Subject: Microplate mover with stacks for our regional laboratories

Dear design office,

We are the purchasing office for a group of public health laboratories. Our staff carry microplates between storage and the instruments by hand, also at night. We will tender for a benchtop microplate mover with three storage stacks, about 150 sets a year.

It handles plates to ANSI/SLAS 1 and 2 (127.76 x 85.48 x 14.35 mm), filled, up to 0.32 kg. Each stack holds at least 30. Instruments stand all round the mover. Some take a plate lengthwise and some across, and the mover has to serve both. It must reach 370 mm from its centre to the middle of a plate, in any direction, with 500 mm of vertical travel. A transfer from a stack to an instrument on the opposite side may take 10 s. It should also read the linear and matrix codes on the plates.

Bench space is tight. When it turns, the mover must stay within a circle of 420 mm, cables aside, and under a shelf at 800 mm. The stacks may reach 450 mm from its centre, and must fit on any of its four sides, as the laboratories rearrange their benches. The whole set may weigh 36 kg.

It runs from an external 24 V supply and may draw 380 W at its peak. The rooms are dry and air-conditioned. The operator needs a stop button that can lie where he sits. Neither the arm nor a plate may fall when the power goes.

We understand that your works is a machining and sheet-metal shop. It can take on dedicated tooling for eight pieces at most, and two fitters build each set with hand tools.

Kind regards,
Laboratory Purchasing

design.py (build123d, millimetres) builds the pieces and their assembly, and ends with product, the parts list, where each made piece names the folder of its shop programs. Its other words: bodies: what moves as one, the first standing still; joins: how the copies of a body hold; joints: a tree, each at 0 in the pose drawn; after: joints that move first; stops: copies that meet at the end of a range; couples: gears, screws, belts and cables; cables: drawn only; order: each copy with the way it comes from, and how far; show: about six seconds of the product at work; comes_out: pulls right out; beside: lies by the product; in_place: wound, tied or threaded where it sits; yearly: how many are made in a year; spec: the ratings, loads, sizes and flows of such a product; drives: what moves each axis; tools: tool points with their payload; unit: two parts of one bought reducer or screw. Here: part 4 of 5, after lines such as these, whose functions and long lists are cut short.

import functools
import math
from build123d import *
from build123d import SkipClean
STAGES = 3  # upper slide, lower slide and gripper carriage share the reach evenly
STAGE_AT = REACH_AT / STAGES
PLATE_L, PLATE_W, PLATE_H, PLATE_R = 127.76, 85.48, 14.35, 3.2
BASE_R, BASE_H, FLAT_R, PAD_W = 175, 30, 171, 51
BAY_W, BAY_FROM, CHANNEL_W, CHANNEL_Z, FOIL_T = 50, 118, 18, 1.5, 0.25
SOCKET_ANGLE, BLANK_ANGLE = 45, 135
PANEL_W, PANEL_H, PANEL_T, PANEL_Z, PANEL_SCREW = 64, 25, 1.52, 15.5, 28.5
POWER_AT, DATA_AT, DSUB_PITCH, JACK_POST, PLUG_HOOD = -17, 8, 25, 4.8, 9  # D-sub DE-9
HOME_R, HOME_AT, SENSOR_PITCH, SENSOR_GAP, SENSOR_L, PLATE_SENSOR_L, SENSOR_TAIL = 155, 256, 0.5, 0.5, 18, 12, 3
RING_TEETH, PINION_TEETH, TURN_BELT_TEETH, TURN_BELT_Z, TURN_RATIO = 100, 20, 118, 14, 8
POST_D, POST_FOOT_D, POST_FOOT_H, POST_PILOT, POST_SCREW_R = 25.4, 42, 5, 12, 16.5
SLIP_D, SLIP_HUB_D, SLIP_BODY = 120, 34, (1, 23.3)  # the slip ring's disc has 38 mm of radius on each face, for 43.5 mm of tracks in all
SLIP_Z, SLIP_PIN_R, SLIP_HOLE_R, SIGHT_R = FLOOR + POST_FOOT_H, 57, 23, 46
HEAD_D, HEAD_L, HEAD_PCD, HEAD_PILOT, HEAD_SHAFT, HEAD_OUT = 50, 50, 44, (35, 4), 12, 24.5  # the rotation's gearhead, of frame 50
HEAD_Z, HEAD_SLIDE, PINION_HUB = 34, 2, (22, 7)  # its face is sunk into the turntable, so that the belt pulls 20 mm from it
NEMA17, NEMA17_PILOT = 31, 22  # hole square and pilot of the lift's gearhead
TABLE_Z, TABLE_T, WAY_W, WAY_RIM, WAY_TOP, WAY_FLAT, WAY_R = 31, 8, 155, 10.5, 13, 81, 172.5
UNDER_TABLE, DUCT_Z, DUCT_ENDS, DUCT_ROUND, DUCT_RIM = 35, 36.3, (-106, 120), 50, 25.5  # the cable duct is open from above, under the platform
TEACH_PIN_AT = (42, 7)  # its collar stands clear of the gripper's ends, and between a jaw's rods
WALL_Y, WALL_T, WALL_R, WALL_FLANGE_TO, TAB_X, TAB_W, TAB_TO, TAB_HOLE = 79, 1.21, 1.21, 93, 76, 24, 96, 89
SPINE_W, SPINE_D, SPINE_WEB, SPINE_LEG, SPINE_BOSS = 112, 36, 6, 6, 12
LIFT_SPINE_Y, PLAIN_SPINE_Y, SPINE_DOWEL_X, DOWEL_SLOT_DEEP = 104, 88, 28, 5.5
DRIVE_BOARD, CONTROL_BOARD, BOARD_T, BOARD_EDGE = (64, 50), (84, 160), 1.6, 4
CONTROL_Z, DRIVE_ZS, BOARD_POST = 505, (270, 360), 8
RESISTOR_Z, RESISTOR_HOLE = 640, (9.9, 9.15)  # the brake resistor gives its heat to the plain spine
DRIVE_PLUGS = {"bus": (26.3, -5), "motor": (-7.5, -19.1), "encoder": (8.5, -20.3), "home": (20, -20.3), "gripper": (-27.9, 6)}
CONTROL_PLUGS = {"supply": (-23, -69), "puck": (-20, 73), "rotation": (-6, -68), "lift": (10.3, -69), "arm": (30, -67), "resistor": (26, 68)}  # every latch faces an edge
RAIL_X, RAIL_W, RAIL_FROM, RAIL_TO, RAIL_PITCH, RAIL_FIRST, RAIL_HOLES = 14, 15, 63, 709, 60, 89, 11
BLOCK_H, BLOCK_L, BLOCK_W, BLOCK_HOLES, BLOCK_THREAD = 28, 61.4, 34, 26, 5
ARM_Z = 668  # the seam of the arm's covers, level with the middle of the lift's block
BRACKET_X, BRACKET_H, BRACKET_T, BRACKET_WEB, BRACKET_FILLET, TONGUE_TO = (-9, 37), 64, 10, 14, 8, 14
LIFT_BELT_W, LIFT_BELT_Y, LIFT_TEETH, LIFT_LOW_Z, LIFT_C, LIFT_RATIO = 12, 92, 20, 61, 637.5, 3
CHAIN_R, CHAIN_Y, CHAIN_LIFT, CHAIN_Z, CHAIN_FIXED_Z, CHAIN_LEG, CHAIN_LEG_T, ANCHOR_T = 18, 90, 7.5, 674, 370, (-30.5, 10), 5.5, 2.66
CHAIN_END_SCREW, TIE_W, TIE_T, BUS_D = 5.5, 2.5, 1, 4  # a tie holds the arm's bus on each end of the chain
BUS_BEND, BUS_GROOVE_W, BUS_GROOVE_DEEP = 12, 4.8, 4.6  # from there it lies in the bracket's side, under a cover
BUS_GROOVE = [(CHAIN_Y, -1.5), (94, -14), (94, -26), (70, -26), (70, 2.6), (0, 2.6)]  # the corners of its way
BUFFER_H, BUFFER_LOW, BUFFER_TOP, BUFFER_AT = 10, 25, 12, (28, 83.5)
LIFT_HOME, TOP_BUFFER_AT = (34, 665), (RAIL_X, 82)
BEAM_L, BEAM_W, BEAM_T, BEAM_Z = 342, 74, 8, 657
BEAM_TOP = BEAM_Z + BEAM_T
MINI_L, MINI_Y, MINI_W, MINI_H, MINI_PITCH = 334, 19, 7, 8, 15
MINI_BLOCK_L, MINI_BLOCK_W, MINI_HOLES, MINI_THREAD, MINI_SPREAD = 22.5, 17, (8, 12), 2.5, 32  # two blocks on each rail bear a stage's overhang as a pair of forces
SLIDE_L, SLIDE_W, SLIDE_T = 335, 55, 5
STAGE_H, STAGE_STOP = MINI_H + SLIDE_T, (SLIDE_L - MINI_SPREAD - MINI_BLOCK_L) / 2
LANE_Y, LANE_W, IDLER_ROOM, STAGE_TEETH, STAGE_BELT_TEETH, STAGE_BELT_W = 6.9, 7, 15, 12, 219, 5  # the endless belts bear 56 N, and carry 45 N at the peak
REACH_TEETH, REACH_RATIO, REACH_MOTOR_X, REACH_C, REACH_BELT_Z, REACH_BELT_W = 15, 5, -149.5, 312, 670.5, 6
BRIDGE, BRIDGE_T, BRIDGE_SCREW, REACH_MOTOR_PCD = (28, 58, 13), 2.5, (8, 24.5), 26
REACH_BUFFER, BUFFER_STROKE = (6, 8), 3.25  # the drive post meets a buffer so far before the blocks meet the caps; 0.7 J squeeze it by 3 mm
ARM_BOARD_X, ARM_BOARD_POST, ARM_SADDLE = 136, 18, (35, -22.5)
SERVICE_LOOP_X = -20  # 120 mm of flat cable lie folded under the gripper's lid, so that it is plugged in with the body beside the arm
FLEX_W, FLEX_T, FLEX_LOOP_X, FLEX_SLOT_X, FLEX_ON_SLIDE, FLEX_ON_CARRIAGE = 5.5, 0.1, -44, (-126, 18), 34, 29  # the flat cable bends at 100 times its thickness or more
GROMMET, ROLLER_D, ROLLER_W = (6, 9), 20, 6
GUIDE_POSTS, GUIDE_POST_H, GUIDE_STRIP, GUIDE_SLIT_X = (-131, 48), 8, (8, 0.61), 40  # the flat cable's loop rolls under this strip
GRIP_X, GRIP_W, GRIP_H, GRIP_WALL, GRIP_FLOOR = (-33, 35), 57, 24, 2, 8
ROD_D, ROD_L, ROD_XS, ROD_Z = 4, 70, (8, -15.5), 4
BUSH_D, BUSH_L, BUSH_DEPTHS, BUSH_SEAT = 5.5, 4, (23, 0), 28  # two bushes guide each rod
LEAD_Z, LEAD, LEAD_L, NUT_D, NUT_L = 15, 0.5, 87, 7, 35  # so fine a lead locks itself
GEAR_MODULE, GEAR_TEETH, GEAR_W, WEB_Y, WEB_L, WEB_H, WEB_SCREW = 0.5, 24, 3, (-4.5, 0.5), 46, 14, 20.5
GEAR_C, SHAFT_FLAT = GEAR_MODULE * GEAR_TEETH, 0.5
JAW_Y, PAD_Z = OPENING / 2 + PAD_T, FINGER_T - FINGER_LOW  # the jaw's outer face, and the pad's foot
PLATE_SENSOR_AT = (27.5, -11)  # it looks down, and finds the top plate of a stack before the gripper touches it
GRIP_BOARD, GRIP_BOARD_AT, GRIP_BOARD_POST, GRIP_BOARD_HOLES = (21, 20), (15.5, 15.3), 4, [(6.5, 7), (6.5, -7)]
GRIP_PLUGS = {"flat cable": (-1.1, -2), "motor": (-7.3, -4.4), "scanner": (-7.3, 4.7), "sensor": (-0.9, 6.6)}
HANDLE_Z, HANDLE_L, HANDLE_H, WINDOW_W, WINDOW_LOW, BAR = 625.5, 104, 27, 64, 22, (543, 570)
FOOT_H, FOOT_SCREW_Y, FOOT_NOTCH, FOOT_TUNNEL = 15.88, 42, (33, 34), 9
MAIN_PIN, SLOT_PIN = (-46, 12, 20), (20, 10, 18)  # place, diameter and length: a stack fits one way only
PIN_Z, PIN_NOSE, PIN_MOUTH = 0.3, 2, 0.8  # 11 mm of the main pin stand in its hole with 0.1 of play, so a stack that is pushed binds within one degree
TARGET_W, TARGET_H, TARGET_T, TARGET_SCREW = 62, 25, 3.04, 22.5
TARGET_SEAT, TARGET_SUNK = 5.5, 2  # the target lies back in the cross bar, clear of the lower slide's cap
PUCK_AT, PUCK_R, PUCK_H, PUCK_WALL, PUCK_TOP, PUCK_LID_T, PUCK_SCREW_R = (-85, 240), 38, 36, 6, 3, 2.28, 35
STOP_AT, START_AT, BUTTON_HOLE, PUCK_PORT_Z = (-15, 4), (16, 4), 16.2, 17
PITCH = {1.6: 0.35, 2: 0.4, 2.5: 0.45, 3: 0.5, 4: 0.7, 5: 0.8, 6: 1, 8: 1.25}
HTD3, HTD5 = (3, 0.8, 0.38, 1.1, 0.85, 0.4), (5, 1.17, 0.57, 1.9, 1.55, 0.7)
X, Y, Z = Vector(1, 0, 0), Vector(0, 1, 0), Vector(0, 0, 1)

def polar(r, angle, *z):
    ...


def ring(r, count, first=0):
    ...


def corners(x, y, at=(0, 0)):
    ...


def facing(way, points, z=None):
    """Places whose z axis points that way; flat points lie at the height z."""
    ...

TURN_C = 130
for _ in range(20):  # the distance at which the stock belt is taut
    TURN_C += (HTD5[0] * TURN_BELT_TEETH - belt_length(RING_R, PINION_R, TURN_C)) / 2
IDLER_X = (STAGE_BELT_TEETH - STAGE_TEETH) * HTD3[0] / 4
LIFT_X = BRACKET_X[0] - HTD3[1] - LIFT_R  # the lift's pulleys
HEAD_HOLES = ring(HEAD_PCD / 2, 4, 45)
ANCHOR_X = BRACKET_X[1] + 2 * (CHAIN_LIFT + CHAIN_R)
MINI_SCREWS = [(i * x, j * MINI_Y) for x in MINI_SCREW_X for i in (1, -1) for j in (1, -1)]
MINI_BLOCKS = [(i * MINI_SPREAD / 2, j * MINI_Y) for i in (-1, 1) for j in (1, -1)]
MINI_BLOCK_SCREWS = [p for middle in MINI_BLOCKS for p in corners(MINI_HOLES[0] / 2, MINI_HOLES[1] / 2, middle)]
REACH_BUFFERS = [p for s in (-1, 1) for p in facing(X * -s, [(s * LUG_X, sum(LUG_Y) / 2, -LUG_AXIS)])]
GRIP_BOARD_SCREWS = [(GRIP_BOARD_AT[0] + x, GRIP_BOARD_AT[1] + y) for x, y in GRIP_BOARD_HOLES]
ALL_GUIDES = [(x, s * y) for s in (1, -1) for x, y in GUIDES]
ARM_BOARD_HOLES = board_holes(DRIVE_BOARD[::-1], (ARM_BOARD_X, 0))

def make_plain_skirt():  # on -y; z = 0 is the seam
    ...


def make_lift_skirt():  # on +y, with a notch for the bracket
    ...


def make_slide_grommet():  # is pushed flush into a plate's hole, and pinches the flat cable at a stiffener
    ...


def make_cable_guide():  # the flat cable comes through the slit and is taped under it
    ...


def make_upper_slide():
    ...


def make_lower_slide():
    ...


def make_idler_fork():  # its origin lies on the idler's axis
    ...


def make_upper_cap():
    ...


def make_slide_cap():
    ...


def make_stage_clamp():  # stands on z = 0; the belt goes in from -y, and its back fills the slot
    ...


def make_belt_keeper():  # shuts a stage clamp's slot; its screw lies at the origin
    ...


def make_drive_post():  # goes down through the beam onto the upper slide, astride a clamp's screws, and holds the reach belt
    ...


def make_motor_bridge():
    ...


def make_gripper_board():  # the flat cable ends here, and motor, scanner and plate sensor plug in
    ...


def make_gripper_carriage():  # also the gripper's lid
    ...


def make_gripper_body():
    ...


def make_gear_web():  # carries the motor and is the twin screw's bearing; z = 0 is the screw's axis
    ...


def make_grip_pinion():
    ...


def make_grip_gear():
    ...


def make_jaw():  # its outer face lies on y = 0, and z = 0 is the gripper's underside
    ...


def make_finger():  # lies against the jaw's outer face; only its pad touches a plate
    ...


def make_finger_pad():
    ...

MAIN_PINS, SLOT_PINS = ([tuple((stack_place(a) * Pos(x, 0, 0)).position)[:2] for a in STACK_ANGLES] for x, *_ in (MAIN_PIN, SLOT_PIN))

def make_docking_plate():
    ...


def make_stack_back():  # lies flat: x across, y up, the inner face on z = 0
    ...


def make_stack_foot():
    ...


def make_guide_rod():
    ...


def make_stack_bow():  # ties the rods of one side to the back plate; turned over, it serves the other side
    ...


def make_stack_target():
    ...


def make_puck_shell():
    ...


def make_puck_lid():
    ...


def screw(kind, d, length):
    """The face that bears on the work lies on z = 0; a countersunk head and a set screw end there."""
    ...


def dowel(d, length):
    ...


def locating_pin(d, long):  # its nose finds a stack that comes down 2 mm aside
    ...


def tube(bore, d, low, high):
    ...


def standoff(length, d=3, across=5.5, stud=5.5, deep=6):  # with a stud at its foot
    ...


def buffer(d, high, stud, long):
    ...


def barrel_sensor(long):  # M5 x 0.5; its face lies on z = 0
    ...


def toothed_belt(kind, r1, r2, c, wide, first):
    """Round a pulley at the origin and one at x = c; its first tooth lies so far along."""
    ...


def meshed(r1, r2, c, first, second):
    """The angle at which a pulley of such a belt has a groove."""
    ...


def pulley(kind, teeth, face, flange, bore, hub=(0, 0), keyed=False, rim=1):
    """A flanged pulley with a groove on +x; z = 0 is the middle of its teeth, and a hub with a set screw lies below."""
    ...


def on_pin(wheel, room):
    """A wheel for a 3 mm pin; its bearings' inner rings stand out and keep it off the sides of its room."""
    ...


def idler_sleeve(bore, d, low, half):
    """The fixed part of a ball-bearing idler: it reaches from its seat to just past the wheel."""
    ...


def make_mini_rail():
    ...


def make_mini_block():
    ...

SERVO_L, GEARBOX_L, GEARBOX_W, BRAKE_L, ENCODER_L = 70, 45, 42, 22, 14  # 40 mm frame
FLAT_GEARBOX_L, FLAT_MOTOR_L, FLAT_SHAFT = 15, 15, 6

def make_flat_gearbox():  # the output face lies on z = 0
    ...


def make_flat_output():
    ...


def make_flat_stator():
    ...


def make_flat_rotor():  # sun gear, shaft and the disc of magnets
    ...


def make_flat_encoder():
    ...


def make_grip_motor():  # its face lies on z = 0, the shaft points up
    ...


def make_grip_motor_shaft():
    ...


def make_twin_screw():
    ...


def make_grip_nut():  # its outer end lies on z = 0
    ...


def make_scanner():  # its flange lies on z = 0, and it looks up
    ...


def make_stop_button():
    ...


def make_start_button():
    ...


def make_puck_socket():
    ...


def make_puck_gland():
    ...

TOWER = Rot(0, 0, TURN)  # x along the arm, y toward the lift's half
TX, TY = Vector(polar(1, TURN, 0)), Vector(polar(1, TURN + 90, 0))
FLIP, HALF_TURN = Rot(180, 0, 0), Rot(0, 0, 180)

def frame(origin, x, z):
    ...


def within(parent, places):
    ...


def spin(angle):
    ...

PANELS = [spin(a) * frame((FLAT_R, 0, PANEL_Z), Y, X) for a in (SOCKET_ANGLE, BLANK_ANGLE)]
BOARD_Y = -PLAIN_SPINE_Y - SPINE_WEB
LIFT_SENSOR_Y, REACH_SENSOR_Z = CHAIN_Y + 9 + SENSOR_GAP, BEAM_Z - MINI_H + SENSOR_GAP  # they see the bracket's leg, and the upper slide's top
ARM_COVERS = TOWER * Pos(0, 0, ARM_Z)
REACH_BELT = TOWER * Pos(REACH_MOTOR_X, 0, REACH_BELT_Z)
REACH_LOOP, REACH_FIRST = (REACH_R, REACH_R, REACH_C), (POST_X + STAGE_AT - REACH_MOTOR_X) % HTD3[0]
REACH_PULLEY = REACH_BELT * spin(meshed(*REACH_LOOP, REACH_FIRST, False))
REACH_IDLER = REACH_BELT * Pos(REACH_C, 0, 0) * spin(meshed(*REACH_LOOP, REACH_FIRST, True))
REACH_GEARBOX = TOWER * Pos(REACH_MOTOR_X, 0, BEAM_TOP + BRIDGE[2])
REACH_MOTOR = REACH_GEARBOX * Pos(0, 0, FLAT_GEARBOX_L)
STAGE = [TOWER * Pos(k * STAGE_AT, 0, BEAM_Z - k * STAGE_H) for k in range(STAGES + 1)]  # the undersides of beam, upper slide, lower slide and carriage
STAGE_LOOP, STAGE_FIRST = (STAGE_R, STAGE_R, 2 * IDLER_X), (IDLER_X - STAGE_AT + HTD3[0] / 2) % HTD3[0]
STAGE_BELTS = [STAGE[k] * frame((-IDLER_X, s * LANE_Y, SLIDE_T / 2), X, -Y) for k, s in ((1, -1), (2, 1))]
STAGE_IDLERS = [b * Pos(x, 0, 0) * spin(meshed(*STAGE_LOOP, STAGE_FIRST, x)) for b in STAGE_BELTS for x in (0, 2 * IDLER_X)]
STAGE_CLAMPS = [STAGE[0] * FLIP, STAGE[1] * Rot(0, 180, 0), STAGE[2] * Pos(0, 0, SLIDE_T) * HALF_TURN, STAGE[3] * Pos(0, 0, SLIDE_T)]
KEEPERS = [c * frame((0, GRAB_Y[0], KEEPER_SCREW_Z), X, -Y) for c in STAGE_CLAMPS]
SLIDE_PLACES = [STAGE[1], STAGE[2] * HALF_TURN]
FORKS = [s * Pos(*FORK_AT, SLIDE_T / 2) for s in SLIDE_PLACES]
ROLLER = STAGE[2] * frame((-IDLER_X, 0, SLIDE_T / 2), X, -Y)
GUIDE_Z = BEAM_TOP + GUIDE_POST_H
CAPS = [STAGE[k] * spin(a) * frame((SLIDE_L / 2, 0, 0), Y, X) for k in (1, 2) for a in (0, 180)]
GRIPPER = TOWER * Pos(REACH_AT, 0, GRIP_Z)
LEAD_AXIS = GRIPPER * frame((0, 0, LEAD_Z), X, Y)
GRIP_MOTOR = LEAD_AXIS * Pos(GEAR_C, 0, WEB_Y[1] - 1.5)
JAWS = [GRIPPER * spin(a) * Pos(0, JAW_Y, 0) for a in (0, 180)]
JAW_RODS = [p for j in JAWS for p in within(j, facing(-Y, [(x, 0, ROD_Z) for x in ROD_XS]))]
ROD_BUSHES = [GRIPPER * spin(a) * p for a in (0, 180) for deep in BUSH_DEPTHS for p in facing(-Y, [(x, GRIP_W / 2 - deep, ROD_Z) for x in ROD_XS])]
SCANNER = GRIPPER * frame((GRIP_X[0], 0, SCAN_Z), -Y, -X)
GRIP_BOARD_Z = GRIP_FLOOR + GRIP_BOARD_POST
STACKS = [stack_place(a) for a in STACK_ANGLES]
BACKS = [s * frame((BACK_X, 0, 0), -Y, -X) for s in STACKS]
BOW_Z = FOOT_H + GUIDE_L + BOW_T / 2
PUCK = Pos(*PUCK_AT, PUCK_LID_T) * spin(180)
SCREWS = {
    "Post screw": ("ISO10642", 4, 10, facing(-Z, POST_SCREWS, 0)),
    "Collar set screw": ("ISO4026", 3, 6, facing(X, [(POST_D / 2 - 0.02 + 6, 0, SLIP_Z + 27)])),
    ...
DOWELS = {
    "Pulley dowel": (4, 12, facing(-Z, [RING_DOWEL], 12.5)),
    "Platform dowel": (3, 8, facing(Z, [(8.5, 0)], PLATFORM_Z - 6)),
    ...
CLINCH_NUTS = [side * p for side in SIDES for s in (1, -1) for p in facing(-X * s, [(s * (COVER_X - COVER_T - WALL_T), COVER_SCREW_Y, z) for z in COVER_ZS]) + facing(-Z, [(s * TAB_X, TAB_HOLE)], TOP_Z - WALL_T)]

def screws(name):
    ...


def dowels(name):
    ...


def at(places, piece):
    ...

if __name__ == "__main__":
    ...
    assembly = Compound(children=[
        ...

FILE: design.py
        ARM_COVERS * make_plain_skirt(),  # Plain skirt-1
        ARM_COVERS * make_lift_skirt(),  # Lift skirt-1
        REACH_GEARBOX * Pos(0, 0, -BRIDGE[2]) * make_motor_bridge(),  # Motor bridge-1
        REACH_GEARBOX * make_flat_gearbox(),  # Reach gearbox-1
        REACH_GEARBOX * spin(meshed(*REACH_LOOP, REACH_FIRST, False)) * make_flat_output(),  # Reach gearbox output-1
        REACH_MOTOR * make_flat_stator(),  # Reach stator-1
        REACH_MOTOR * make_flat_rotor(),  # Reach rotor-1
        REACH_MOTOR * Pos(0, 0, FLAT_MOTOR_L) * make_flat_encoder(),  # Reach encoder-1
        REACH_PULLEY * pulley(HTD3, REACH_TEETH, 7, 18, FLAT_SHAFT, (13, 6)),  # Reach pulley-1
        REACH_IDLER * pulley(HTD3, REACH_TEETH, 7, 18, 6),  # Reach idler-1
        REACH_IDLER * idler_sleeve(3.1, 6, BEAM_TOP - REACH_BELT_Z, 4.5),  # Reach idler sleeve-1
        REACH_BELT * toothed_belt(HTD3, *REACH_LOOP, REACH_BELT_W, REACH_FIRST),  # Reach belt-1
        *at(within(TOWER, facing(Z, ARM_BOARD_HOLES, BEAM_TOP)), standoff(ARM_BOARD_POST)),  # Arm standoff
        *at([TOWER * Pos(x, 0, BEAM_TOP) for x in GUIDE_POSTS], standoff(GUIDE_POST_H)),  # Guide standoff
        TOWER * Pos(0, 0, GUIDE_Z) * make_cable_guide(),  # Cable guide-1
        *at([STAGE[1] * Pos(FLEX_ON_SLIDE, 0), STAGE[3] * Pos(FLEX_ON_CARRIAGE, 0)], make_slide_grommet()),  # Slide grommet
        ROLLER * on_pin(tube(3.04, ROLLER_D, -ROLLER_W / 2, ROLLER_W / 2), 2 * LANE_Y - LANE_W),  # Cable roller-1
        *at(within(STAGE[0], REACH_BUFFERS), buffer(*REACH_BUFFER, 3, 5)),  # Reach buffer
        *at([STAGE[k] * Pos(0, s * MINI_Y, 0) * FLIP for k in range(STAGES) for s in (1, -1)], make_mini_rail()),  # Mini rail
        *at([STAGE[k] * Pos(STAGE_AT + x, y, 0) * FLIP for k in range(STAGES) for x, y in MINI_BLOCKS], make_mini_block()),  # Mini block
        SLIDE_PLACES[0] * make_upper_slide(),  # Upper slide-1
        SLIDE_PLACES[1] * make_lower_slide(),  # Lower slide-1
        *at(FORKS, make_idler_fork()),  # Idler fork
        *at(CAPS[:2], make_upper_cap()),  # Upper cap
        *at(CAPS[2:], make_slide_cap()),  # Slide cap
        STAGE[1] * Pos(0, 0, SLIDE_T) * make_drive_post(),  # Drive post-1
        *at(STAGE_CLAMPS, make_stage_clamp()),  # Stage clamp
        *at(KEEPERS, make_belt_keeper()),  # Belt keeper

        *at(STAGE_IDLERS, on_pin(pulley(HTD3, STAGE_TEETH, 5.4, 13, 3.04, rim=0.6), LANE_W)),  # Stage idler
        *at(STAGE_BELTS, toothed_belt(HTD3, *STAGE_LOOP, STAGE_BELT_W, STAGE_FIRST)),  # Stage belt
        STAGE[3] * make_gripper_carriage(),  # Gripper carriage-1
        GRIPPER * make_gripper_body(),  # Gripper body-1
        GRIPPER * Pos(0, 0, LEAD_Z) * make_gear_web(),  # Gear web-1
        GRIP_MOTOR * make_grip_motor(),  # Grip motor-1
        GRIP_MOTOR * spin(180 / GEAR_TEETH) * make_grip_motor_shaft(),  # Grip motor shaft-1
        LEAD_AXIS * Pos(GEAR_C, 0, WEB_Y[1] + 0.3) * spin(180 / GEAR_TEETH) * make_grip_pinion(),  # Grip pinion-1
        LEAD_AXIS * Pos(0, 0, WEB_Y[1] + 0.1) * make_grip_gear(),  # Grip gear-1
        LEAD_AXIS * make_twin_screw(),  # Twin screw-1
        JAWS[0] * frame((0, 0, LEAD_Z), X, Y) * make_grip_nut(),  # Right-hand nut-1
        JAWS[1] * frame((0, 0, LEAD_Z), X, Y) * make_grip_nut(),  # Left-hand nut-1
        *at(JAWS, make_jaw()),  # Jaw
        *at(JAW_RODS, dowel(ROD_D, ROD_L)),  # Jaw rod
        *at(ROD_BUSHES, tube(ROD_D + 0.03, BUSH_D, 0, BUSH_L)),  # Rod bush
        *at(JAWS, make_finger()),  # Finger
        *at([j * frame((0, 0, PAD_Z), -Y, -X) for j in JAWS], make_finger_pad()),  # Finger pad
        SCANNER * make_scanner(),  # Scanner-1
        GRIPPER * Pos(*PLATE_SENSOR_AT, 0.3) * barrel_sensor(PLATE_SENSOR_L),  # Plate sensor-1
        *at(within(GRIPPER, facing(Z, GRIP_BOARD_SCREWS, GRIP_FLOOR)), standoff(GRIP_BOARD_POST, 2, 4, 3, 3)),  # Gripper standoff
        GRIPPER * Pos(*GRIP_BOARD_AT, GRIP_BOARD_Z) * make_gripper_board(),  # Gripper board-1
        Pos() * make_docking_plate(),  # Docking plate-1
        *at(facing(Z, MAIN_PINS, PIN_Z), locating_pin(*MAIN_PIN[1:])),  # Main stack pin
        *at(facing(Z, SLOT_PINS, PIN_Z), locating_pin(*SLOT_PIN[1:])),  # Stack pin
        *at(STACKS, make_stack_foot()),  # Stack foot
        *at(BACKS, make_stack_back()),  # Stack back
        *at([s * Pos(*p, FOOT_H) for s in STACKS for p in ALL_GUIDES], make_guide_rod()),  # Guide rod
        *at([s * Pos(0, 0, BOW_Z) * turn for s in STACKS for turn in (Pos(), FLIP)], make_stack_bow()),  # Stack bow
        *at([b * Pos(0, sum(BAR) / 2, TARGET_SEAT - TARGET_T) for b in BACKS], make_stack_target()),  # Stack target
        PUCK * make_puck_shell(),  # Puck shell-1
        PUCK * Pos(0, 0, -PUCK_LID_T) * make_puck_lid(),  # Puck lid-1
        PUCK * Pos(*STOP_AT, PUCK_H) * make_stop_button(),  # Stop button-1
        PUCK * Pos(*START_AT, PUCK_H) * make_start_button(),  # Start button-1
        *at([PUCK * Pos(*p, PUCK_H - PUCK_TOP - 4) for p in (STOP_AT, START_AT)], tube(16, 20, 0, 4)),  # Button nut
        PUCK * frame((0, 2.3 - PUCK_R, PUCK_PORT_Z), X, -Y) * make_puck_socket(),  # Puck socket-1
        PUCK * frame((0, PUCK_R - 2.3, PUCK_PORT_Z), X, Y) * make_puck_gland(),  # Puck gland-1
        *screws("Post screw"),  # Post screw
        *screws("Collar set screw"),  # Collar set screw
        *screws("Panel screw"),  # Panel screw
        *screws("Plug screw"),  # Plug screw
        *screws("Housing screw"),  # Housing screw
        *screws("Hub screw"),  # Hub screw
        *screws("Pulley screw"),  # Pulley screw
        *screws("Platform screw"),  # Platform screw
        *screws("Rotation drive screw"),  # Rotation drive screw
        *screws("Pulley set screw"),  # Pulley set screw
        *screws("Spine foot screw"),  # Spine foot screw
        *screws("Spine head screw"),  # Spine head screw
        *screws("Lift rail screw"),  # Lift rail screw
        *screws("Lift drive screw"),  # Lift drive screw
        *screws("Lift idler screw"),  # Lift idler screw
        *screws("Guard screw"),  # Guard screw
        *screws("Bracket screw"),  # Bracket screw
        *screws("Lift clamp screw"),  # Lift clamp screw
        *screws("Chain end screw"),  # Chain end screw
        *screws("Bus cover screw"),  # Bus cover screw
        *screws("Anchor screw"),  # Anchor screw
        *screws("Tower board screw"),  # Tower board screw
        *screws("Resistor screw"),  # Resistor screw
        *screws("Wall foot screw"),  # Wall foot screw
        *screws("Wall head screw"),  # Wall head screw
        *screws("Wall screw"),  # Wall screw
        *screws("Cover screw"),  # Cover screw
        *screws("Tongue screw"),  # Tongue screw
        *screws("Mini rail screw"),  # Mini rail screw
        *screws("Slide block screw"),  # Slide block screw
        *screws("Carriage block screw"),  # Carriage block screw
        *screws("Stage clamp screw"),  # Stage clamp screw
        *screws("Keeper screw"),  # Keeper screw
        *screws("Tension screw"),  # Tension screw
        *screws("Fork set screw"),  # Fork set screw
        *screws("Drive post screw"),  # Drive post screw
        *screws("Cable guide screw"),  # Cable guide screw
        *screws("Cap screw"),  # Cap screw
        *screws("Reach motor screw"),  # Reach motor screw
        *screws("Bridge screw"),  # Bridge screw
        *screws("Reach idler screw"),  # Reach idler screw
        *screws("Arm board screw"),  # Arm board screw
        *screws("Hood screw"),  # Hood screw
        *screws("Skirt screw"),  # Skirt screw
        *screws("Gripper screw"),  # Gripper screw
        *screws("Web screw"),  # Web screw
        *screws("Grip motor screw"),  # Grip motor screw
        *screws("Jaw stop screw"),  # Jaw stop screw
        *screws("Scanner screw"),  # Scanner screw
        *screws("Gripper board screw"),  # Gripper board screw
        *screws("Finger screw"),  # Finger screw
        *screws("Dock screw"),  # Dock screw
        *screws("Rod foot screw"),  # Rod foot screw
        *screws("Rod head screw"),  # Rod head screw
        *screws("Back screw"),  # Back screw
        *screws("Bow screw"),  # Bow screw
        *screws("Target screw"),  # Target screw
        *screws("Puck screw"),  # Puck screw
        *dowels("Pulley dowel"),  # Pulley dowel
        *dowels("Platform dowel"),  # Platform dowel
        *dowels("Slip ring pin"),  # Slip ring pin
        *dowels("Spine dowel"),  # Spine dowel
        *dowels("Tongue dowel"),  # Tongue dowel
        *dowels("Idler pin"),  # Idler pin
        *dowels("Fork pin"),  # Fork pin
    ])


# ================================================================ the product
def copies(name, first=1, last=None):
    """Names of copies, by their numbers; all of a kind of screws or dowels if no number is given."""
    count = len((SCREWS.get(name) or DOWELS.get(name) or [[0]])[-1])
    return [f"{name}-{k}" for k in range(first, (last or (count if first == 1 else first)) + 1)]


def ones(*names):
    return [c for name in names for c in copies(name)]


def point(place, *xyz):
    return [round(v, 3) for v in (place * Pos(*(xyz or (0, 0, 0)))).position]


def way(place, direction=Z):
    return [round(v, 6) for v in (place * Pos(direction)).position - place.position]


def put(names, side, travel, *further):
    """A step of the order; further moves follow the first, from the place outward."""
    step = {"put": names if isinstance(names, list) else [names]}
    if further:
        return {**step, "path": [[round(v, 4) for v in move] for move in (side * travel, *further)]}
    return {**step, "from": [round(v, 6) for v in side], "travel": travel}


def fasten(name, first=1, last=None, travel=None):
    """Steps that drive these screws or press these dowels in, one step for each direction."""
    entry, steps = SCREWS.get(name) or DOWELS[name], {}
    for k in range(first, (last or len(entry[-1])) + 1):
        steps.setdefault(tuple(way(entry[-1][k - 1])), []).append(f"{name}-{k}")
    return [put(names, side, travel or entry[-2] + 2) for side, names in steps.items()]


def group(name, side, travel, *steps, then=()):
    return [{"group": name, "steps": list(steps)}, put("@" + name, side, travel, *then)]


def wound(name):
    return {"put": [name], "in_place": "wound"}


def made(material, finish, **more):
    return {"material": material, "finish": finish, **more}


def bought(name, material, finish, grams, *threads, **more):
    return {"bought": name, "material": material, "finish": finish, "grams": grams, **({"threads": list(threads)} if threads else {}), **more}


def thread(male, d, start, end, pitch=None):
    return {"male": male, "d": d, "pitch": pitch or PITCH[d], "from": list(start), "to": list(end)}


def tapped_in(d, points, top, bottom):
    return [thread(False, d, (*p, top), (*p, bottom)) for p in points]


def stud(d, top, bottom, pitch=None):
    return thread(True, d, (0, 0, top), (0, 0, bottom), pitch)


def spacer(length, d=3, long=5.5, deep=6):
    return bought(f"hexagon standoff M{d} x {length}, male and female", "stainless steel", "steel", round(0.02 * d * d * length, 1), stud(d, 0, -long), *tapped_in(d, [(0, 0)], length, length - deep))


def set_screw_hole(bore, hub, z):
    return thread(False, 3, (bore / 2, 0, z), (hub / 2, 0, z))


AL, SHEET, STEEL, INOX = "aluminium 6061-T6", "aluminium 5052-H32", "steel DC01", "stainless steel 304"
IVORY, CREAM, WARM_GREY, SATIN, BLACK = "#e2e0d4 paint", "#dedcc9 plastic", "#b9b5a8 paint", "aluminium", "#202022 paint"
DYED = "#202022 anodised aluminium"
MADE = {
    "Base": made(AL, "#cfcdc4 paint"), "Socket panel": made(SHEET, "#cfcdc4 paint"), "Blank panel": made(SHEET, "#cfcdc4 paint"),
    "Centre post": made(AL, SATIN), "Fixed pulley": made(AL, "#55565a anodised aluminium"), "Bearing hub": made(AL, SATIN), "Bearing housing": made(AL, SATIN),
    "Platform": made(AL, SATIN), "Teaching plate": made(AL, SATIN, threads=[{"male": False, "d": 5, "pitch": 0.8, "from": [*TEACH_PIN_AT, PLATE_H], "to": [*TEACH_PIN_AT, PLATE_H - 8]}]),
    "Teaching pin": made("stainless steel 303", "steel", threads=[stud(5, -1.6, -7)]),
    "Turntable": made(AL, WARM_GREY), "Lift spine": made("aluminium 6063-T6", DYED), "Plain spine": made("aluminium 6063-T6", DYED), "Top plate": made(AL, IVORY),
    "Plain wall": made(STEEL, "#d5d3c8 paint"), "Belt wall": made(STEEL, "#d5d3c8 paint"), "Chain wall": made(STEEL, "#d5d3c8 paint"),
    "Cover": made(SHEET, IVORY, inside=BLACK), "Blue strip": made("ABS", "#7fa3dc plastic"),
    "Control board": made("FR4", "green plastic"), "Drive board": made("FR4", "green plastic"),
    "Arm bracket": made(AL, SATIN), "Lift clamp": made(AL, DYED), "Chain anchor": made(INOX, "steel"), "Arm beam": made(AL, DYED),
    "Arm hood": made("ABS", CREAM), "Plain skirt": made("ABS", CREAM), "Lift skirt": made("ABS", CREAM),
    "Motor bridge": made(AL, DYED), "Upper slide": made(AL, DYED), "Lower slide": made(AL, DYED), "Slide cap": made(SHEET, SATIN), "Drive post": made(AL, DYED), "Stage clamp": made(AL, DYED),
    "Gripper carriage": made(AL, DYED), "Gripper body": made(AL, SATIN), "Gear web": made("brass C360", "brass"),
    "Grip pinion": made("brass C360", "brass"), "Grip gear": made("brass C360", "brass"), "Jaw": made(AL, SATIN), "Finger": made(INOX, "steel"), "Finger pad": made("rubber NBR", "grey rubber"),
    "Docking plate": made(AL, SATIN), "Stack foot": made(AL, SATIN), "Stack back": made(AL, SATIN), "Guide rod": made("aluminium 7075-T6", "#3a3835 anodised aluminium"),
    "Stack bow": made(AL, SATIN), "Stack target": made(SHEET, SATIN), "Puck shell": made(AL, SATIN), "Puck lid": made(SHEET, SATIN),
    "Channel cover": made("PET", "black plastic"), "Duct cover": made("PET", "#b9b5a8 plastic"), "Pulley guard": made(INOX, "steel"),
    "Cable guide": made(INOX, "steel"), "Slide grommet": made("rubber NBR", "black rubber"),
    "Idler fork": made(AL, DYED), "Belt keeper": made(INOX, "steel"), "Upper cap": made(SHEET, DYED), "Gripper board": made("FR4", "green plastic"),
    "Bus cover": made(SHEET, SATIN),
}
TURN_DRIVE = "brushless servo motor 24 V 100 W 0.32 N m with encoder and planetary gearbox 8:1, frame 50, shaft 12, 800 N radial"
LIFT_DRIVE = "brushless servo motor 24 V 100 W 0.32 N m with encoder, spring-applied brake 0.2 N m and right-angle gearbox 3:1"
REACH_DRIVE = "flat brushless servo motor 24 V 30 W 0.055 N m with encoder and planetary gearbox 5:1"
GRIP_DRIVE = "micro gear motor 24 V 1.5 W 600 rpm 0.015 N m with encoder"
MAIN_BEARING = "thin section bearing 152.4 x 171.45 x 9.525, four-point, 17 kN"
SLIP_RING = f"pancake slip ring {SLIP_D} x 22, tracks on both faces, bore 25.4, 3 circuits 20 A and 9 circuits 2 A"
LIFT_RAIL = f"profile rail and carriage 15, standard, {RAIL_TO - RAIL_FROM} long, 11.4 kN"
MINI_RAIL = f"profile rail miniature 7, {MINI_L} long, with two standard carriages of 0.98 kN"
TWIN_SCREW = "twin lead screw 4 x 0.5, right and left hand, with two sleeve nuts"
LIFT_IDLER_UNIT, REACH_IDLER_UNIT = "ball-bearing idler HTD 3M, 20 teeth, 12 mm belt", "ball-bearing idler HTD 3M, 15 teeth, 6 mm belt"
BOUGHT = {
    "Power socket": bought("panel socket M12, 3 poles, 24 V 20 A, keyed", "PA6", "black plastic", 14, stud(12, 0, -10, 1)),
    "Socket nut": bought("round panel nut M12 x 1", "brass", "steel", 2, thread(False, 12, (0, 0, 0), (0, 0, 3), 1)),
    "Data socket": bought("D-sub socket DE-9 with clinch nuts", "steel", "steel", 8, *tapped_in(3, [(s * DSUB_PITCH / 2, 0) for s in (1, -1)], 0, -3)),
    "Data plug": bought("D-sub plug DE-9 with low side-outlet hood", "ABS", "grey plastic", 12),
    "Jack post": spacer(JACK_POST, 3, 4.5, 3.8),
    "Home magnet": {"bought": "MAGNET 6x3"},
    "Slip ring collar": bought(SLIP_RING, "aluminium", "aluminium", 45, thread(False, 3, (POST_D / 2, 0, 27), (20, 0, 27))),
    "Slip ring housing": bought(SLIP_RING, "PBT", "black plastic", 330),
    "Main bearing inner ring": bought(MAIN_BEARING, "bearing steel", "ground steel", 104.8),
    "Main bearing outer ring": bought(MAIN_BEARING, "bearing steel", "ground steel", 111.2),
    "Main bearing balls": bought(MAIN_BEARING, "steel balls in a brass cage", "brass", 31.3),
    "Shipping screw": bought("fluted knob screw M8 x 60, stainless, with locking patch", "stainless steel", "steel", 80, stud(8, 60, 0)),
    "Rotation belt": bought("timing belt HTD 5M, 9 wide, endless, 590 long", "rubber", "black rubber", 20, flexible=True),
    "Rotation pinion": bought("timing pulley HTD 5M, 20 teeth, 9 mm belt, bore 12 with keyway", "aluminium", "aluminium", 27, set_screw_hole(HEAD_SHAFT, PINION_HUB[0], -10)),
    "Rotation gearbox": bought(TURN_DRIVE, "steel", "steel", 470, *tapped_in(4, HEAD_HOLES, 0, 8)),
    "Rotation gearbox output": bought(TURN_DRIVE, "steel", "ground steel", 180),
    "Rotation stator": bought(TURN_DRIVE, "steel", BLACK, 400),
    "Rotation rotor": bought(TURN_DRIVE, "steel", "ground steel", 130),
    "Rotation encoder": bought(TURN_DRIVE, "PBT", "black plastic", 25),
    "Magnet sensor": bought("Hall-effect switch M5 x 0.5, 24 V, NPN, with lead and plug", "stainless steel", "steel", 2.6, stud(5, 0, SENSOR_L, SENSOR_PITCH)),
    "Home sensor": bought("inductive proximity switch M5 x 0.5, 1 mm on all metals, 24 V, NPN, with lead and plug", "stainless steel", "steel", 2.6, stud(5, 0, SENSOR_L, SENSOR_PITCH)),
    "Sensor nut": {"bought": "ISO4035 M5x0.5"},
    "Plate sensor": bought("photoelectric proximity switch M5 x 0.5, diffuse, 20 mm, 5 V, with lead and plug", "stainless steel", "steel", 1.8, stud(5, 0, PLATE_SENSOR_L, SENSOR_PITCH)),
    "Wire saddle": bought("self-adhesive wire saddle 24 x 13", "PA6", "white plastic", 1.2), "Wide saddle": bought("self-adhesive wire saddle 36 x 13", "PA6", "white plastic", 1.7),
    "Brake resistor": bought("wirewound resistor 4.7 ohm 25 W in an aluminium case, with lead and plug", "aluminium", "#c9a24a anodised aluminium", 14),
    "Clinch nut": {"bought": "CLINCH M3"},
    "Wall standoff": spacer(LIFT_SPINE_Y - WALL_Y), "Board standoff": spacer(BOARD_POST), "Arm standoff": spacer(ARM_BOARD_POST),
    "Guide standoff": spacer(GUIDE_POST_H), "Gripper standoff": spacer(GRIP_BOARD_POST, 2, 3, 3),
    "Lift rail": bought(LIFT_RAIL, "bearing steel", "ground steel", 935),
    "Lift block": bought(LIFT_RAIL, "bearing steel", "ground steel", 180, *tapped_in(4, corners(BLOCK_HOLES / 2, BLOCK_HOLES / 2), BLOCK_H, BLOCK_H - BLOCK_THREAD)),
    "Lift gearbox": bought(LIFT_DRIVE, "steel", "steel", 380, *tapped_in(3, corners(NEMA17 / 2, NEMA17 / 2), 0, 7)),
    "Lift gearbox output": bought(LIFT_DRIVE, "steel", "ground steel", 60),
    "Lift stator": bought(LIFT_DRIVE, "steel", BLACK, 400),
    "Lift rotor": bought(LIFT_DRIVE, "steel", "ground steel", 135),
    "Lift brake": bought(LIFT_DRIVE, "steel", "zinc steel", 140),
    "Lift brake disc": bought(LIFT_DRIVE, "steel", "dark grey plastic", 12),
    "Lift encoder": bought(LIFT_DRIVE, "PBT", "black plastic", 25),
    "Lift pulley": bought("timing pulley HTD 3M, 20 teeth, 12 mm belt, bore 8 with keyway", "aluminium", "aluminium", 11, set_screw_hole(8, 16, -11.5)),
    "Lift idler": bought(LIFT_IDLER_UNIT, "aluminium", "aluminium", 9), "Lift idler sleeve": bought(LIFT_IDLER_UNIT, "steel", "steel", 10),
    "Idler washer": {"bought": "ISO7089 M5"}, "Idler nut": {"bought": "ISO7040 M5"},
    "Lift belt": bought("timing belt HTD 3M, 12 wide, endless, 1335 long", "rubber", "black rubber", 39, flexible=True),
    "Lift buffer": bought("polyurethane buffer 10 x 10, 90 Shore A, with one stud M4 x 6", "polyurethane rubber", "black rubber", 2.2, stud(4, 0, -6)),
    "Buffer standoff": spacer(BUFFER_LOW - BUFFER_H, 4, 6, 8), "Buffer spacer": bought("round spacer 4.3 x 10 x 2", "aluminium", "aluminium", 0.35),
    "Chain end": bought(f"end bracket of a cable chain 7 x 7 inside, 10 x 10 outside, R{CHAIN_R}", "PA6", "black plastic", 2),
    "Cable tie": bought("cable tie 2.5 x 100, nylon, 80 N", "PA66", "black plastic", 0.2, flexible=True),
    "Reach gearbox": bought(REACH_DRIVE, "steel", "steel", 55, *tapped_in(3, ring(REACH_MOTOR_PCD / 2, 4, 45), 0, 4.5)),
    "Reach gearbox output": bought(REACH_DRIVE, "steel", "ground steel", 20),
    "Reach stator": bought(REACH_DRIVE, "steel", BLACK, 75),
    "Reach rotor": bought(REACH_DRIVE, "steel", "ground steel", 32),
    "Reach encoder": bought(REACH_DRIVE, "PBT", "black plastic", 6),
    "Reach pulley": bought("timing pulley HTD 3M, 15 teeth, 6 mm belt, bore 6", "aluminium", "aluminium", 5, set_screw_hole(FLAT_SHAFT, 13, -7.5)),
    "Reach idler": bought(REACH_IDLER_UNIT, "aluminium", "aluminium", 3), "Reach idler sleeve": bought(REACH_IDLER_UNIT, "steel", "steel", 2),
    "Reach belt": bought("timing belt HTD 3M, 6 wide, endless, 669 long", "rubber", "black rubber", 10, flexible=True),
    "Reach buffer": bought("polyurethane buffer 6 x 8, 90 Shore A, with stud M3", "polyurethane rubber", "black rubber", 0.7, stud(3, 0, -5)),
    "Cable roller": bought("ball-bearing roller 20 x 6 with acetal tyre, bore 3", "acetal (POM)", "black plastic", 3.5),
    "Mini rail": bought(MINI_RAIL, "bearing steel", "ground steel", 72),
    "Mini block": bought(MINI_RAIL, "bearing steel", "ground steel", 10, *tapped_in(2, corners(MINI_HOLES[0] / 2, MINI_HOLES[1] / 2), MINI_H, MINI_H - MINI_THREAD)),
    "Stage idler": bought("ball-bearing idler HTD 3M, 12 teeth, 5 mm belt, bore 3", "aluminium", "aluminium", 2),
    "Stage belt": bought("timing belt HTD 3M, 5 wide, endless, 657 long", "rubber", "black rubber", 8, flexible=True),
    "Grip motor": bought(GRIP_DRIVE, "steel", "steel", 10, *tapped_in(1.6, [(0, 4.5), (0, -4.5)], 0, -2.5)),
    "Grip motor shaft": bought(GRIP_DRIVE, "steel", "ground steel", 1),
    "Twin screw": bought(TWIN_SCREW, "stainless steel", "steel", 9, *[thread(False, 2, (0, 0, s * LEAD_L / 2), (0, 0, s * (LEAD_L / 2 - 5))) for s in (1, -1)]),
    "Right-hand nut": bought(TWIN_SCREW, "bronze", "bronze", 7), "Left-hand nut": bought(TWIN_SCREW, "bronze", "bronze", 7),
    "Jaw rod": bought("hardened and ground shaft 4 x 70", "stainless steel", "ground steel", 6.9),
    "Rod bush": bought("wrapped composite bush 4 x 5.5 x 4", "mild steel strip with sintered bronze and PTFE lining", "tin-plated steel", 0.34),
    "Scanner": bought("code scanner module 5 V 1 W, linear and matrix codes", "ABS", "#4a4a4e plastic", 8),
    **{name: bought(f"dowel pin {d} m6 x {long} with taper nose, hardened and ground", "stainless steel", "ground steel", grams) for name, (_, d, long), grams in (("Main stack pin", MAIN_PIN, 17.4), ("Stack pin", SLOT_PIN, 10.8))},
    "Stop button": bought("emergency stop button M16, short body, two break contacts, 24 V 3 A", "PA6", "#c8201e plastic", 22, stud(16, 0, -12, 1)),
    "Start button": bought("lit push button M16, 24 V 3 A", "PC", "#46d866 plastic", 10, stud(16, 0, -12, 1)),
    "Button nut": bought("round panel nut M16 x 1", "PA6", "grey plastic", 0.6, thread(False, 16, (0, 0, 0), (0, 0, 4), 1)),
    "Puck socket": bought("panel socket M20, serial line to the computer", "PA6", "black plastic", 12, stud(20, 0, -12, 1)),
    "Puck gland": bought("cable gland M12 for 3 to 6.5 mm", "PA6", "grey plastic", 4, stud(12, 0, -8, 1.5)),
}
FASTENERS = {
    **{name: {"bought": f"{kind} {'M' * (kind != 'TAPPING')}{d}x{length}", "finish": "steel"} if kind.isupper() else bought(f"{kind} M{d} x {length}, hexagon socket", "stainless steel", "steel", round(0.0079 * screw(kind, d, length).volume, 2), stud(d, 0, -length)) for name, (kind, d, length, _) in SCREWS.items()},
    **{name: {"bought": f"ISO2338 {d}x{length}"} for name, (d, length, _) in DOWELS.items()},
}
TURN_GEAR = RING_TEETH / PINION_TEETH
PER_STAGE, PER_BLOCKS, SLIDES = len(MINI_SCREWS), len(MINI_BLOCK_SCREWS), {1: "Upper slide-1", 2: "Lower slide-1"}
FORK_IDLERS, FIXED_IDLERS = {1: "Stage idler-1", 2: "Stage idler-4"}, {1: "Stage idler-2", 2: "Stage idler-3"}


def stage_rails(k):
    return copies("Mini rail", 2 * k + 1, 2 * k + 2) + copies("Mini rail screw", PER_STAGE * k + 1, PER_STAGE * (k + 1))


def stage_clamp(k):
    return [f"Stage clamp-{k}", f"Belt keeper-{k}", f"Keeper screw-{k}", *copies("Stage clamp screw", 2 * k - 1, 2 * k)]


def slide_body(k):
    return [SLIDES[k], *stage_clamp(k + 1), *stage_rails(k), *copies("Mini block", 4 * k - 3, 4 * k), *copies("Slide block screw", PER_BLOCKS * (k - 1) + 1, PER_BLOCKS * k),
            *copies(("Upper cap", "Slide cap")[k - 1], 1, 2), *copies("Cap screw", 4 * k - 3, 4 * k), *copies("Tension screw", 2 * k - 1, 2 * k),
            *[f"{name}-{k}" for name in ("Stage belt", "Idler pin", "Idler fork", "Fork pin", "Fork set screw")]]


def jaw_body(k):
    return [f"Jaw-{k}", f"Finger-{k}", f"Finger pad-{k}", ("Right-hand nut-1", "Left-hand nut-1")[k - 1], *copies("Jaw rod", 2 * k - 1, 2 * k), *copies("Finger screw", 2 * k - 1, 2 * k)]


def rail_steps(k):
    return [put(copies("Mini rail", 2 * k + 1, 2 * k + 2), -Z, 10), *fasten("Mini rail screw", PER_STAGE * k + 1, PER_STAGE * (k + 1)),
            *[put(copies("Mini block", first, first + 1), TX, 200) for first in (4 * k + 1, 4 * k + 3)]]


def slide_steps(k):
    """A slide is built aside, with its belt in the slits before the idlers are pinned. Both clamps go onto the belt there, in the open and on counted teeth; they are screwed to the stages over and under it when these have met."""
    side = TY * (-1 if k == 1 else 1)
    clamps = [step for n in (k, k + 2) for step in (put(f"Stage clamp-{n}", side, 5), put(f"Belt keeper-{n}", -side, 5), *fasten("Keeper screw", n, n))]
    return [put(SLIDES[k], Z, 10), *group(f"fork {k}", Z, 15, put(f"Idler fork-{k}", Z, 10), put(FORK_IDLERS[k], Z, 15), *fasten("Fork pin", k, k, 17)),
            put(FIXED_IDLERS[k], Z, 15), put(("Slide grommet-1", "Cable roller-1")[k - 1], Z, 20), *fasten("Idler pin", k, k, 38), wound(f"Stage belt-{k}"), *clamps,
            *fasten("Tension screw", 2 * k - 1, 2 * k), *fasten("Fork set screw", k, k, 15)]


def jaw_steps(k):
    """The jaw slides over its nut, which stands on the screw already."""
    out = TY * (1 if k == 1 else -1)
    return group(f"jaw {k}", out, 70, put(f"Jaw-{k}", Z, 10), put(copies("Jaw rod", 2 * k - 1, 2 * k), -out, 12),
                 put(f"Finger-{k}", out, 10), *fasten("Finger screw", 2 * k - 1, 2 * k), put(f"Finger pad-{k}", -out, 8))


def stack_steps(k):
    rods, out = len(ALL_GUIDES), Vector(way(BACKS[k - 1]))
    span = (rods * (k - 1) + 1, rods * k)
    return group(f"stack {k}", Z, 30, put(f"Stack foot-{k}", Z, 10), put(copies("Guide rod", *span), Z, 10), *fasten("Rod foot screw", *span),
                 put(f"Stack back-{k}", out, 15), *fasten("Back screw", 3 * k - 2, 3 * k), put(copies("Stack bow", 2 * k - 1, 2 * k), Z, 12), *fasten("Bow screw", 4 * k - 3, 4 * k),
                 *fasten("Rod head screw", *span), put(f"Stack target-{k}", -out, 10), *fasten("Target screw", 2 * k - 1, 2 * k))


def wall_steps(name, side, travel, *sets):
    """A wall with its clinch nuts: a set is six in a flange and one in the tab above it."""
    nuts = [step for k in sets for step in (put(copies("Clinch nut", 7 * k + 1, 7 * k + 6), way(CLINCH_NUTS[7 * k]), 5), put(f"Clinch nut-{7 * k + 7}", -Z, 5))]
    return group(name.lower(), side, travel, put(f"{name}-1", Z, 10), *nuts)


def hinge(name, on, place):
    return {"name": name, "type": "hinge", "on": on, "moves": name, "at": point(place), "axis": way(place)}


def slide(name, on, moves, place, axis, low, high, **more):
    return {"name": name, "type": "slide", "on": on, "moves": moves, "at": point(place), "axis": [round(v, 6) for v in axis], "range": [round(low, 3), round(high, 3)], **more}


def route(body, place, bend, *points):
    """A cable's way along straight runs with rounded corners."""
    p = [(place * Pos(*q)).position for q in points]
    stops = [(p[0], p[1] - p[0])]
    for a, b, c in zip(p, p[1:], p[2:]):
        t = min(bend * math.tan(math.radians((b - a).get_angle(c - b)) / 2), 0.49 * (b - a).length * (1 + (a is p[0])), 0.49 * (c - b).length * (1 + (c is p[-1])))
        stops += [(b - (b - a).normalized() * t, b - a), (b + (c - b).normalized() * t, c - b)]
    return [[body, [round(v, 2) for v in q], [round(v, 4) for v in u.normalized()]] for q, u in (*stops, (p[-1], p[-1] - p[-2]))]


def cable(d, colour, *parts):
    return {"d": d, "finish": f"{colour} rubber", "through": [stop for part in parts for stop in part]}


def lead(d, colour, body, *points, place=TOWER):
    return cable(d, colour, route(body, place, 3.3 * d, *points))


def unplugged(plug, out):
    """Straight out of a plug on a board of the plain half."""
    return [(plug[0], y, plug[1]) for y in (PLUG_Y, out)]


def arm_plug(name, high=11):
    """Over the arm's board and down into a plug."""
    y, x = DRIVE_PLUGS[name]
    return [(ARM_BOARD_X - x, y, ARM_BOARD_TOP + z) for z in (high, 4)]


def gripper_plug(name):
    """Up out of a plug of the gripper's board, to just under the service loop."""
    x, y = (a + b for a, b in zip(GRIP_BOARD_AT, GRIP_PLUGS[name]))
    return [(x, y, z) for z in (GRIP_BOARD_Z + BOARD_T + 3, GRIP_H - 3.6)]


def from_board(name, plug, out):
    """From a plug, down its lane and into the turntable's duct."""
    lane, d = LANES[name]
    return [*unplugged(plug, out), (plug[0], out, 235), (lane, -99, 190), (lane, -99, DUCT_Z + d / 2 + 0.1)]


def across(name):
    """Round the post to the lift's half; the four leads bend side by side."""
    (lane, d), middle = LANES[name], 4
    aside, z = lane - middle, DUCT_Z + d / 2 + 0.1
    return [(x + aside, y + s * 0.32 * aside, z) for x, y, s in ((middle, -62, -1), (37.4, -17, -1), (37.4, 17, 1), (12.8, 52, 1))]


def behind_lift(name, y, z):
    """Through the lift spine's foot, and up behind it."""
    x, _, low = across(name)[-1]
    return [*across(name), (x, y, low), (x, y, z)]

def flat_cable():
    """From the arm's board under the guide, in a rolling loop down to the upper slide, then round the lower slide's roller to the gripper's board."""
    gap, r = FLEX_T, ROLLER_D / 2 + FLEX_T
    top, lying, turn = GUIDE_Z - gap, BEAM_Z - MINI_H + gap, FLEX_LOOP_X + STAGE_AT / 2
    loop, (y, x) = (top - lying) / 2, DRIVE_PLUGS["gripper"]
    socket_x, socket_y = (a + b for a, b in zip(GRIP_BOARD_AT, GRIP_PLUGS["flat cable"]))
    over, under, board_z, socket_z = SLIDE_T / 2 + r, SLIDE_T / 2 - r, ARM_BOARD_TOP + 0.8, GRIP_BOARD_Z + BOARD_T + 0.8
    out, back = GRIP_H - 0.3, GRIP_H - 2.8  # the two layers of the service loop
    return [*route("arm", TOWER, 2, (ARM_BOARD_X - x, y - 2, board_z), (ARM_BOARD_X - x, y - 9, board_z), (104, y - 9, 689), (96, -24, 688), (62, 0, 678), (GUIDE_SLIT_X + 3, 0, 678), (GUIDE_SLIT_X, 0, top),
                   (GUIDE_SLIT_X - 12, 0, top)),
            *route("arm", TOWER, loop, (turn + 20, 0, top), (turn - loop, 0, top), (turn - loop, 0, lying))[1:3],
            *route("upper slide", STAGE[1], 1.2, (FLEX_LOOP_X - STAGE_AT / 2, 0, SLIDE_T + gap), (FLEX_ON_SLIDE - 8, 0, SLIDE_T + gap), (FLEX_ON_SLIDE - 3, 0, SLIDE_T + 1.3), (FLEX_ON_SLIDE, 0, SLIDE_T + 1.3),
                   (FLEX_ON_SLIDE, 0, -1.3), (FLEX_ON_SLIDE - 3, 0, -1.3), (FLEX_ON_SLIDE - 8, 0, over - STAGE_H), (FLEX_ON_SLIDE - 14, 0, over - STAGE_H)),
            *route("lower slide", STAGE[2], r, (30 - IDLER_X, 0, over), (-IDLER_X - r, 0, over), (-IDLER_X - r, 0, under - 1))[1:3],
            *route("lower slide", STAGE[2], r, (-IDLER_X - r, 0, over + 1), (-IDLER_X - r, 0, under), (30 - IDLER_X, 0, under))[2:3],
            *route("gripper", GRIPPER, 1.2, (FLEX_ON_CARRIAGE - 14, 0, GRIP_H + STAGE_H + under), (FLEX_ON_CARRIAGE - 8, 0, GRIP_H + STAGE_H + under), (FLEX_ON_CARRIAGE - 3, 0, GRIP_H + SLIDE_T + 1.3),
                   (FLEX_ON_CARRIAGE, 0, GRIP_H + SLIDE_T + 1.3), (FLEX_ON_CARRIAGE, 0, out - 1), (FLEX_ON_CARRIAGE - 4, 0, out - 1), (socket_x, socket_y, out), (SERVICE_LOOP_X, socket_y, out),
                   (SERVICE_LOOP_X, socket_y, back), (socket_x + 10, socket_y, back), (socket_x + 10, socket_y, socket_z), (socket_x + 2, socket_y, socket_z))]


# Supply: 24 V 20 A from an external unit that gives 30 A for 5 s and then trips, to the power socket, and through three 20 A rings (24 V, 0 V, earth) to the control board.
#   No mains enters the robot; earth only drains static, through 1 M to 0 V. A 15 A fuse feeds the 24 V logic (1 A behind its own fuse; each board has its converter)
#   and, through two stop relays in series, the motor rail. At full speed the three axes draw 8 A from it at their rated loads, and 15 A at their peaks.
# Buses: motor rail, brake rail, 24 V logic and CAN, from the control board to each drive board, each behind a fuse of its own: rotation 5 A, lift 7.5 A, arm 3 A.
#   Cores: 1.5 mm2 for the supply, 0.75 for the tower's motors, two of 0.5 a pole in its buses, 0.14 for signals. The tower's rails and all motor phases have two plug pins each.
#   No plug fits another socket of its board: the buses leave on Nano-Fit (rotation), Mini-Fit Jr (lift) and XA (arm) and arrive on Nano-Fit, and the motors are on Micro-Fit.
#   The arm's bus is high-flex single cores of 1.3 mm (0.34 mm2), which the cable chain bends at 14 diameters. It is tied to both ends of the chain, and passes the wall's edge under a cover.
# Stop button: two break contacts, through the puck's lead, the D-sub and the slip ring. The brake rail is fed through the first, and through a small relay on the second:
#   either takes the current from the lift's brake at once, whatever the firmware does, and no motor can feed that rail. The drives see it fall and brake their axes;
#   0.3 s later the two stop relays, each held up by a capacitor, cut the motor rail (a stop of category 1).
# Start: the brake rail first charges the motor rail's 1540 uF through 50 ohm (0.5 A, 0.4 s). The stop relays close once that rail reads over 22 V, on 13 A at most,
#   and only if the link between them has stayed at 0 V, which tells that neither has welded.
# Braking: above 27 V a comparator of the control board switches the brake resistor onto the motor rail; a descent or a stop gives it 20 J at most.
# Start button and the computer's serial line: the way of the stop button, to an input and the RS-232 port of the control board.
# Drive board 1: rotation motor (5.5 A rated, 10 A peak in its phases) on its three half bridges; its encoder and the magnet sensor on its inputs.
# Drive board 2: lift motor (5.5 A rated, 10 A peak) on its three half bridges, the brake (0.25 A) on its small bridge; its encoder and home sensor 1 on its inputs.
# Drive board 3: reach motor (2 A rated, 4 A peak) on its three half bridges, the grip motor (0.2 A, measured on a shunt) on its small bridge; both encoders, home sensor 2,
#   the scanner and the plate sensor on its inputs. The reach goes limp while a plate enters a stack or a nest, so that the lead-in centres it.
#   Grip motor, its encoder, scanner and plate sensor plug into the gripper's board, and that hangs on the flat cable; on boards 1 and 2 its socket stays free.
#   The 5 V signals of grip encoder, scanner and the bridges' serial chain reach each controller through a 3.3 V buffer.
# There is no fan: the covers' slots cool the tower.
PLUG_Y, ARM_BOARD_TOP = BOARD_Y - BOARD_POST - BOARD_T - 7, BEAM_TOP + ARM_BOARD_POST + BOARD_T
ON_CONTROL, ON_ROTATION, ON_LIFT = ({name: (x, z + y) for name, (x, y) in plugs.items()} for plugs, z in zip((CONTROL_PLUGS, DRIVE_PLUGS, DRIVE_PLUGS), (CONTROL_Z, *DRIVE_ZS)))
CHAIN_X, LIFT_MOTOR_Y = (BRACKET_X[1] + CHAIN_LIFT, ANCHOR_X - CHAIN_LIFT), LIFT_SPINE_Y + SPINE_WEB + GEARBOX_W / 2
LIFT_MOTOR_Z, GROOVE_X, CHAIN_TOP = LIFT_LOW_Z + GEARBOX_L, BRACKET_X[1] - BUS_GROOVE_DEEP / 2, CHAIN_Z + 10 + CHAIN_R
TIED_X = (BRACKET_X[1] + 2 + BUS_D / 2, ANCHOR_X - 2 - BUS_D / 2)
GROOVE_Z, REACH_MOTOR_Z = ARM_Z + BUS_GROOVE[-1][1], BEAM_TOP + BRIDGE[2] + FLAT_GEARBOX_L
LANES = {"supply": (-13.5, 5.5), "puck": (-8.5, 4), "encoder": (-3.8, 5), "home": (0.4, 3), "motor": (5.4, 6.5), "arm": (11.4, 5)}  # in the duct: middle and diameter
CABLES = [
    *[lead(d, "black", "base", (FLAT_R - 10.7, y, PANEL_Z + 0.5), (FLAT_R - 10.7, y, 3.7), (BAY_FROM + 4, lane, 3.7), (45, lane, 3.7), (23.5, lane, 10), place=spin(SOCKET_ANGLE))
      for d, y, lane in (*[(2.4, POWER_AT + 2.6 * k, 2.6 * k - 3.8) for k in (-1, 0, 1)], (3.6, DATA_AT, 4))],  # the slip ring's own leads
    lead(5, "grey", "base", point(PANELS[0], DATA_AT + 15.5, 0, 11), point(PANELS[0], DATA_AT + 45, 0, 11), (40, 215, 2.6), (-20, 175 + 12, 2.6), point(PUCK, 0, PUCK_R + 45, PUCK_PORT_Z - 6), point(PUCK, 0, PUCK_R + 15, PUCK_PORT_Z), place=Pos()),
    *[lead(2, "black", "base", (x / 12, PUCK_R - 11, PUCK_PORT_Z), (x / 12, 22, PUCK_PORT_Z), (x / 3, 16, 7), *end, place=PUCK)
      for x, end in ((STOP_AT[0], [(*STOP_AT, 6), (*STOP_AT, PUCK_H - 22)]), (START_AT[0], [(*START_AT, 7), (*START_AT, PUCK_H - 20)]), (0, [(0, -8, 8), (0, -16, PUCK_PORT_Z), (0, 15 - PUCK_R, PUCK_PORT_Z)]))],
    *[lead(d, colour, "tower", *from_board(name, ON_CONTROL[name], out), (lane, -46, DUCT_Z + d / 2 + 0.1), (lane, -33, SLIP_Z + 24))
      for name, colour, out in (("supply", "black", -132), ("puck", "grey", -139)) for lane, d in [LANES[name]]],
    *[lead(5, "black", "tower", *unplugged(ON_CONTROL[axis], out), (ON_CONTROL[axis][0], out, plugs["bus"][1] + 45), *unplugged(plugs["bus"], out)[::-1])
      for axis, plugs, out in (("rotation", ON_ROTATION, -140), ("lift", ON_LIFT, -128))],
    lead(4, "black", "tower", *unplugged(ON_CONTROL["resistor"], -126), (0, -120, RESISTOR_Z - 48), (0, BOARD_Y - 7, RESISTOR_Z - 25)),
    lead(6, "orange", "tower", *unplugged(ON_ROTATION["motor"], -146), (-41, -138, 195), (-41, -TURN_C - 2, 140), (-20.5, -TURN_C - 2, 140)),
    lead(5, "green", "tower", *unplugged(ON_ROTATION["encoder"], -150), (37, -138, 205), (37, -TURN_C, 160), (19.5, -TURN_C, 160)),
    lead(3, "black", "tower", *unplugged(ON_ROTATION["home"], -155), polar(HOME_R, HOME_AT, 170), polar(HOME_R, HOME_AT, TABLE_Z + SENSOR_L + SENSOR_TAIL)),
    lead(5, "green", "tower", *from_board("encoder", ON_LIFT["encoder"], -128), *behind_lift("encoder", 124, 75), (18, 139, 120), (18, 139, LIFT_MOTOR_Z + 60), (18, LIFT_MOTOR_Y, LIFT_MOTOR_Z + 98), (LIFT_X + 19.5, LIFT_MOTOR_Y, LIFT_MOTOR_Z + 98)),
    lead(3, "black", "tower", *from_board("home", ON_LIFT["home"], -122), *behind_lift("home", 116, 70), (28, 118, 140), (28, 118, 600), (LIFT_HOME[0], 131, 635), (LIFT_HOME[0], 131, LIFT_HOME[1]),
         (LIFT_HOME[0], LIFT_SENSOR_Y + SENSOR_L + SENSOR_TAIL, LIFT_HOME[1])),
    lead(6.5, "orange", "tower", *from_board("motor", ON_LIFT["motor"], -133), *behind_lift("motor", 128, 75), (25, LIFT_MOTOR_Y, 110), (25, LIFT_MOTOR_Y, LIFT_MOTOR_Z + 66), (LIFT_X + 20.5, LIFT_MOTOR_Y, LIFT_MOTOR_Z + 66)),
    lead(5, "black", "tower", *from_board("arm", ON_CONTROL["arm"], -147), *across("arm"), (20.2, 72, DUCT_Z + 2.6), (20.2, 98, 46), (CHAIN_X[1], CHAIN_Y, 47), (CHAIN_X[1], CHAIN_Y, 300), (TIED_X[1], CHAIN_Y, 340), (TIED_X[1], CHAIN_Y, CHAIN_FIXED_Z + 6)),
    cable(10, "black", route("tower", TOWER, 0, (CHAIN_X[1], CHAIN_Y, CHAIN_FIXED_Z + 6), (CHAIN_X[1], CHAIN_Y, CHAIN_FIXED_Z + 16)),
          route("arm", TOWER, CHAIN_R, (CHAIN_X[1], CHAIN_Y, CHAIN_Z), (CHAIN_X[1], CHAIN_Y, CHAIN_TOP), (CHAIN_X[0], CHAIN_Y, CHAIN_TOP), (CHAIN_X[0], CHAIN_Y, CHAIN_Z + 6))[1:]),
    cable(BUS_D, "black", route("arm", TOWER, BUS_BEND, (TIED_X[0], CHAIN_Y, CHAIN_Z + 6), (TIED_X[0], CHAIN_Y, CHAIN_Z - 6.8), (GROOVE_X, BUS_GROOVE[1][0], ARM_Z + BUS_GROOVE[1][1] + 3.8),
                                (GROOVE_X, BUS_GROOVE[1][0], ARM_Z + BUS_GROOVE[1][1]))[:-1],
          route("arm", TOWER, BUS_BEND, *[(GROOVE_X, y, ARM_Z + z) for y, z in BUS_GROOVE[1:-1]], (GROOVE_X, 26, GROOVE_Z), (70, 24, GROOVE_Z), (108, 20, 690), (126, 20, 692), (130, 22, 706), *arm_plug("bus", 21.4))),
    lead(4, "orange", "arm", *arm_plug("motor", 21.4)[::-1], (132, -14, 706), (126, -16, 692), (108, -18, 690), (80, -18, 675), (-100, -18, 675), (-124, -30, 686), (-133, -30, REACH_MOTOR_Z + 5), (REACH_MOTOR_X + 10, -18, REACH_MOTOR_Z + 7)),
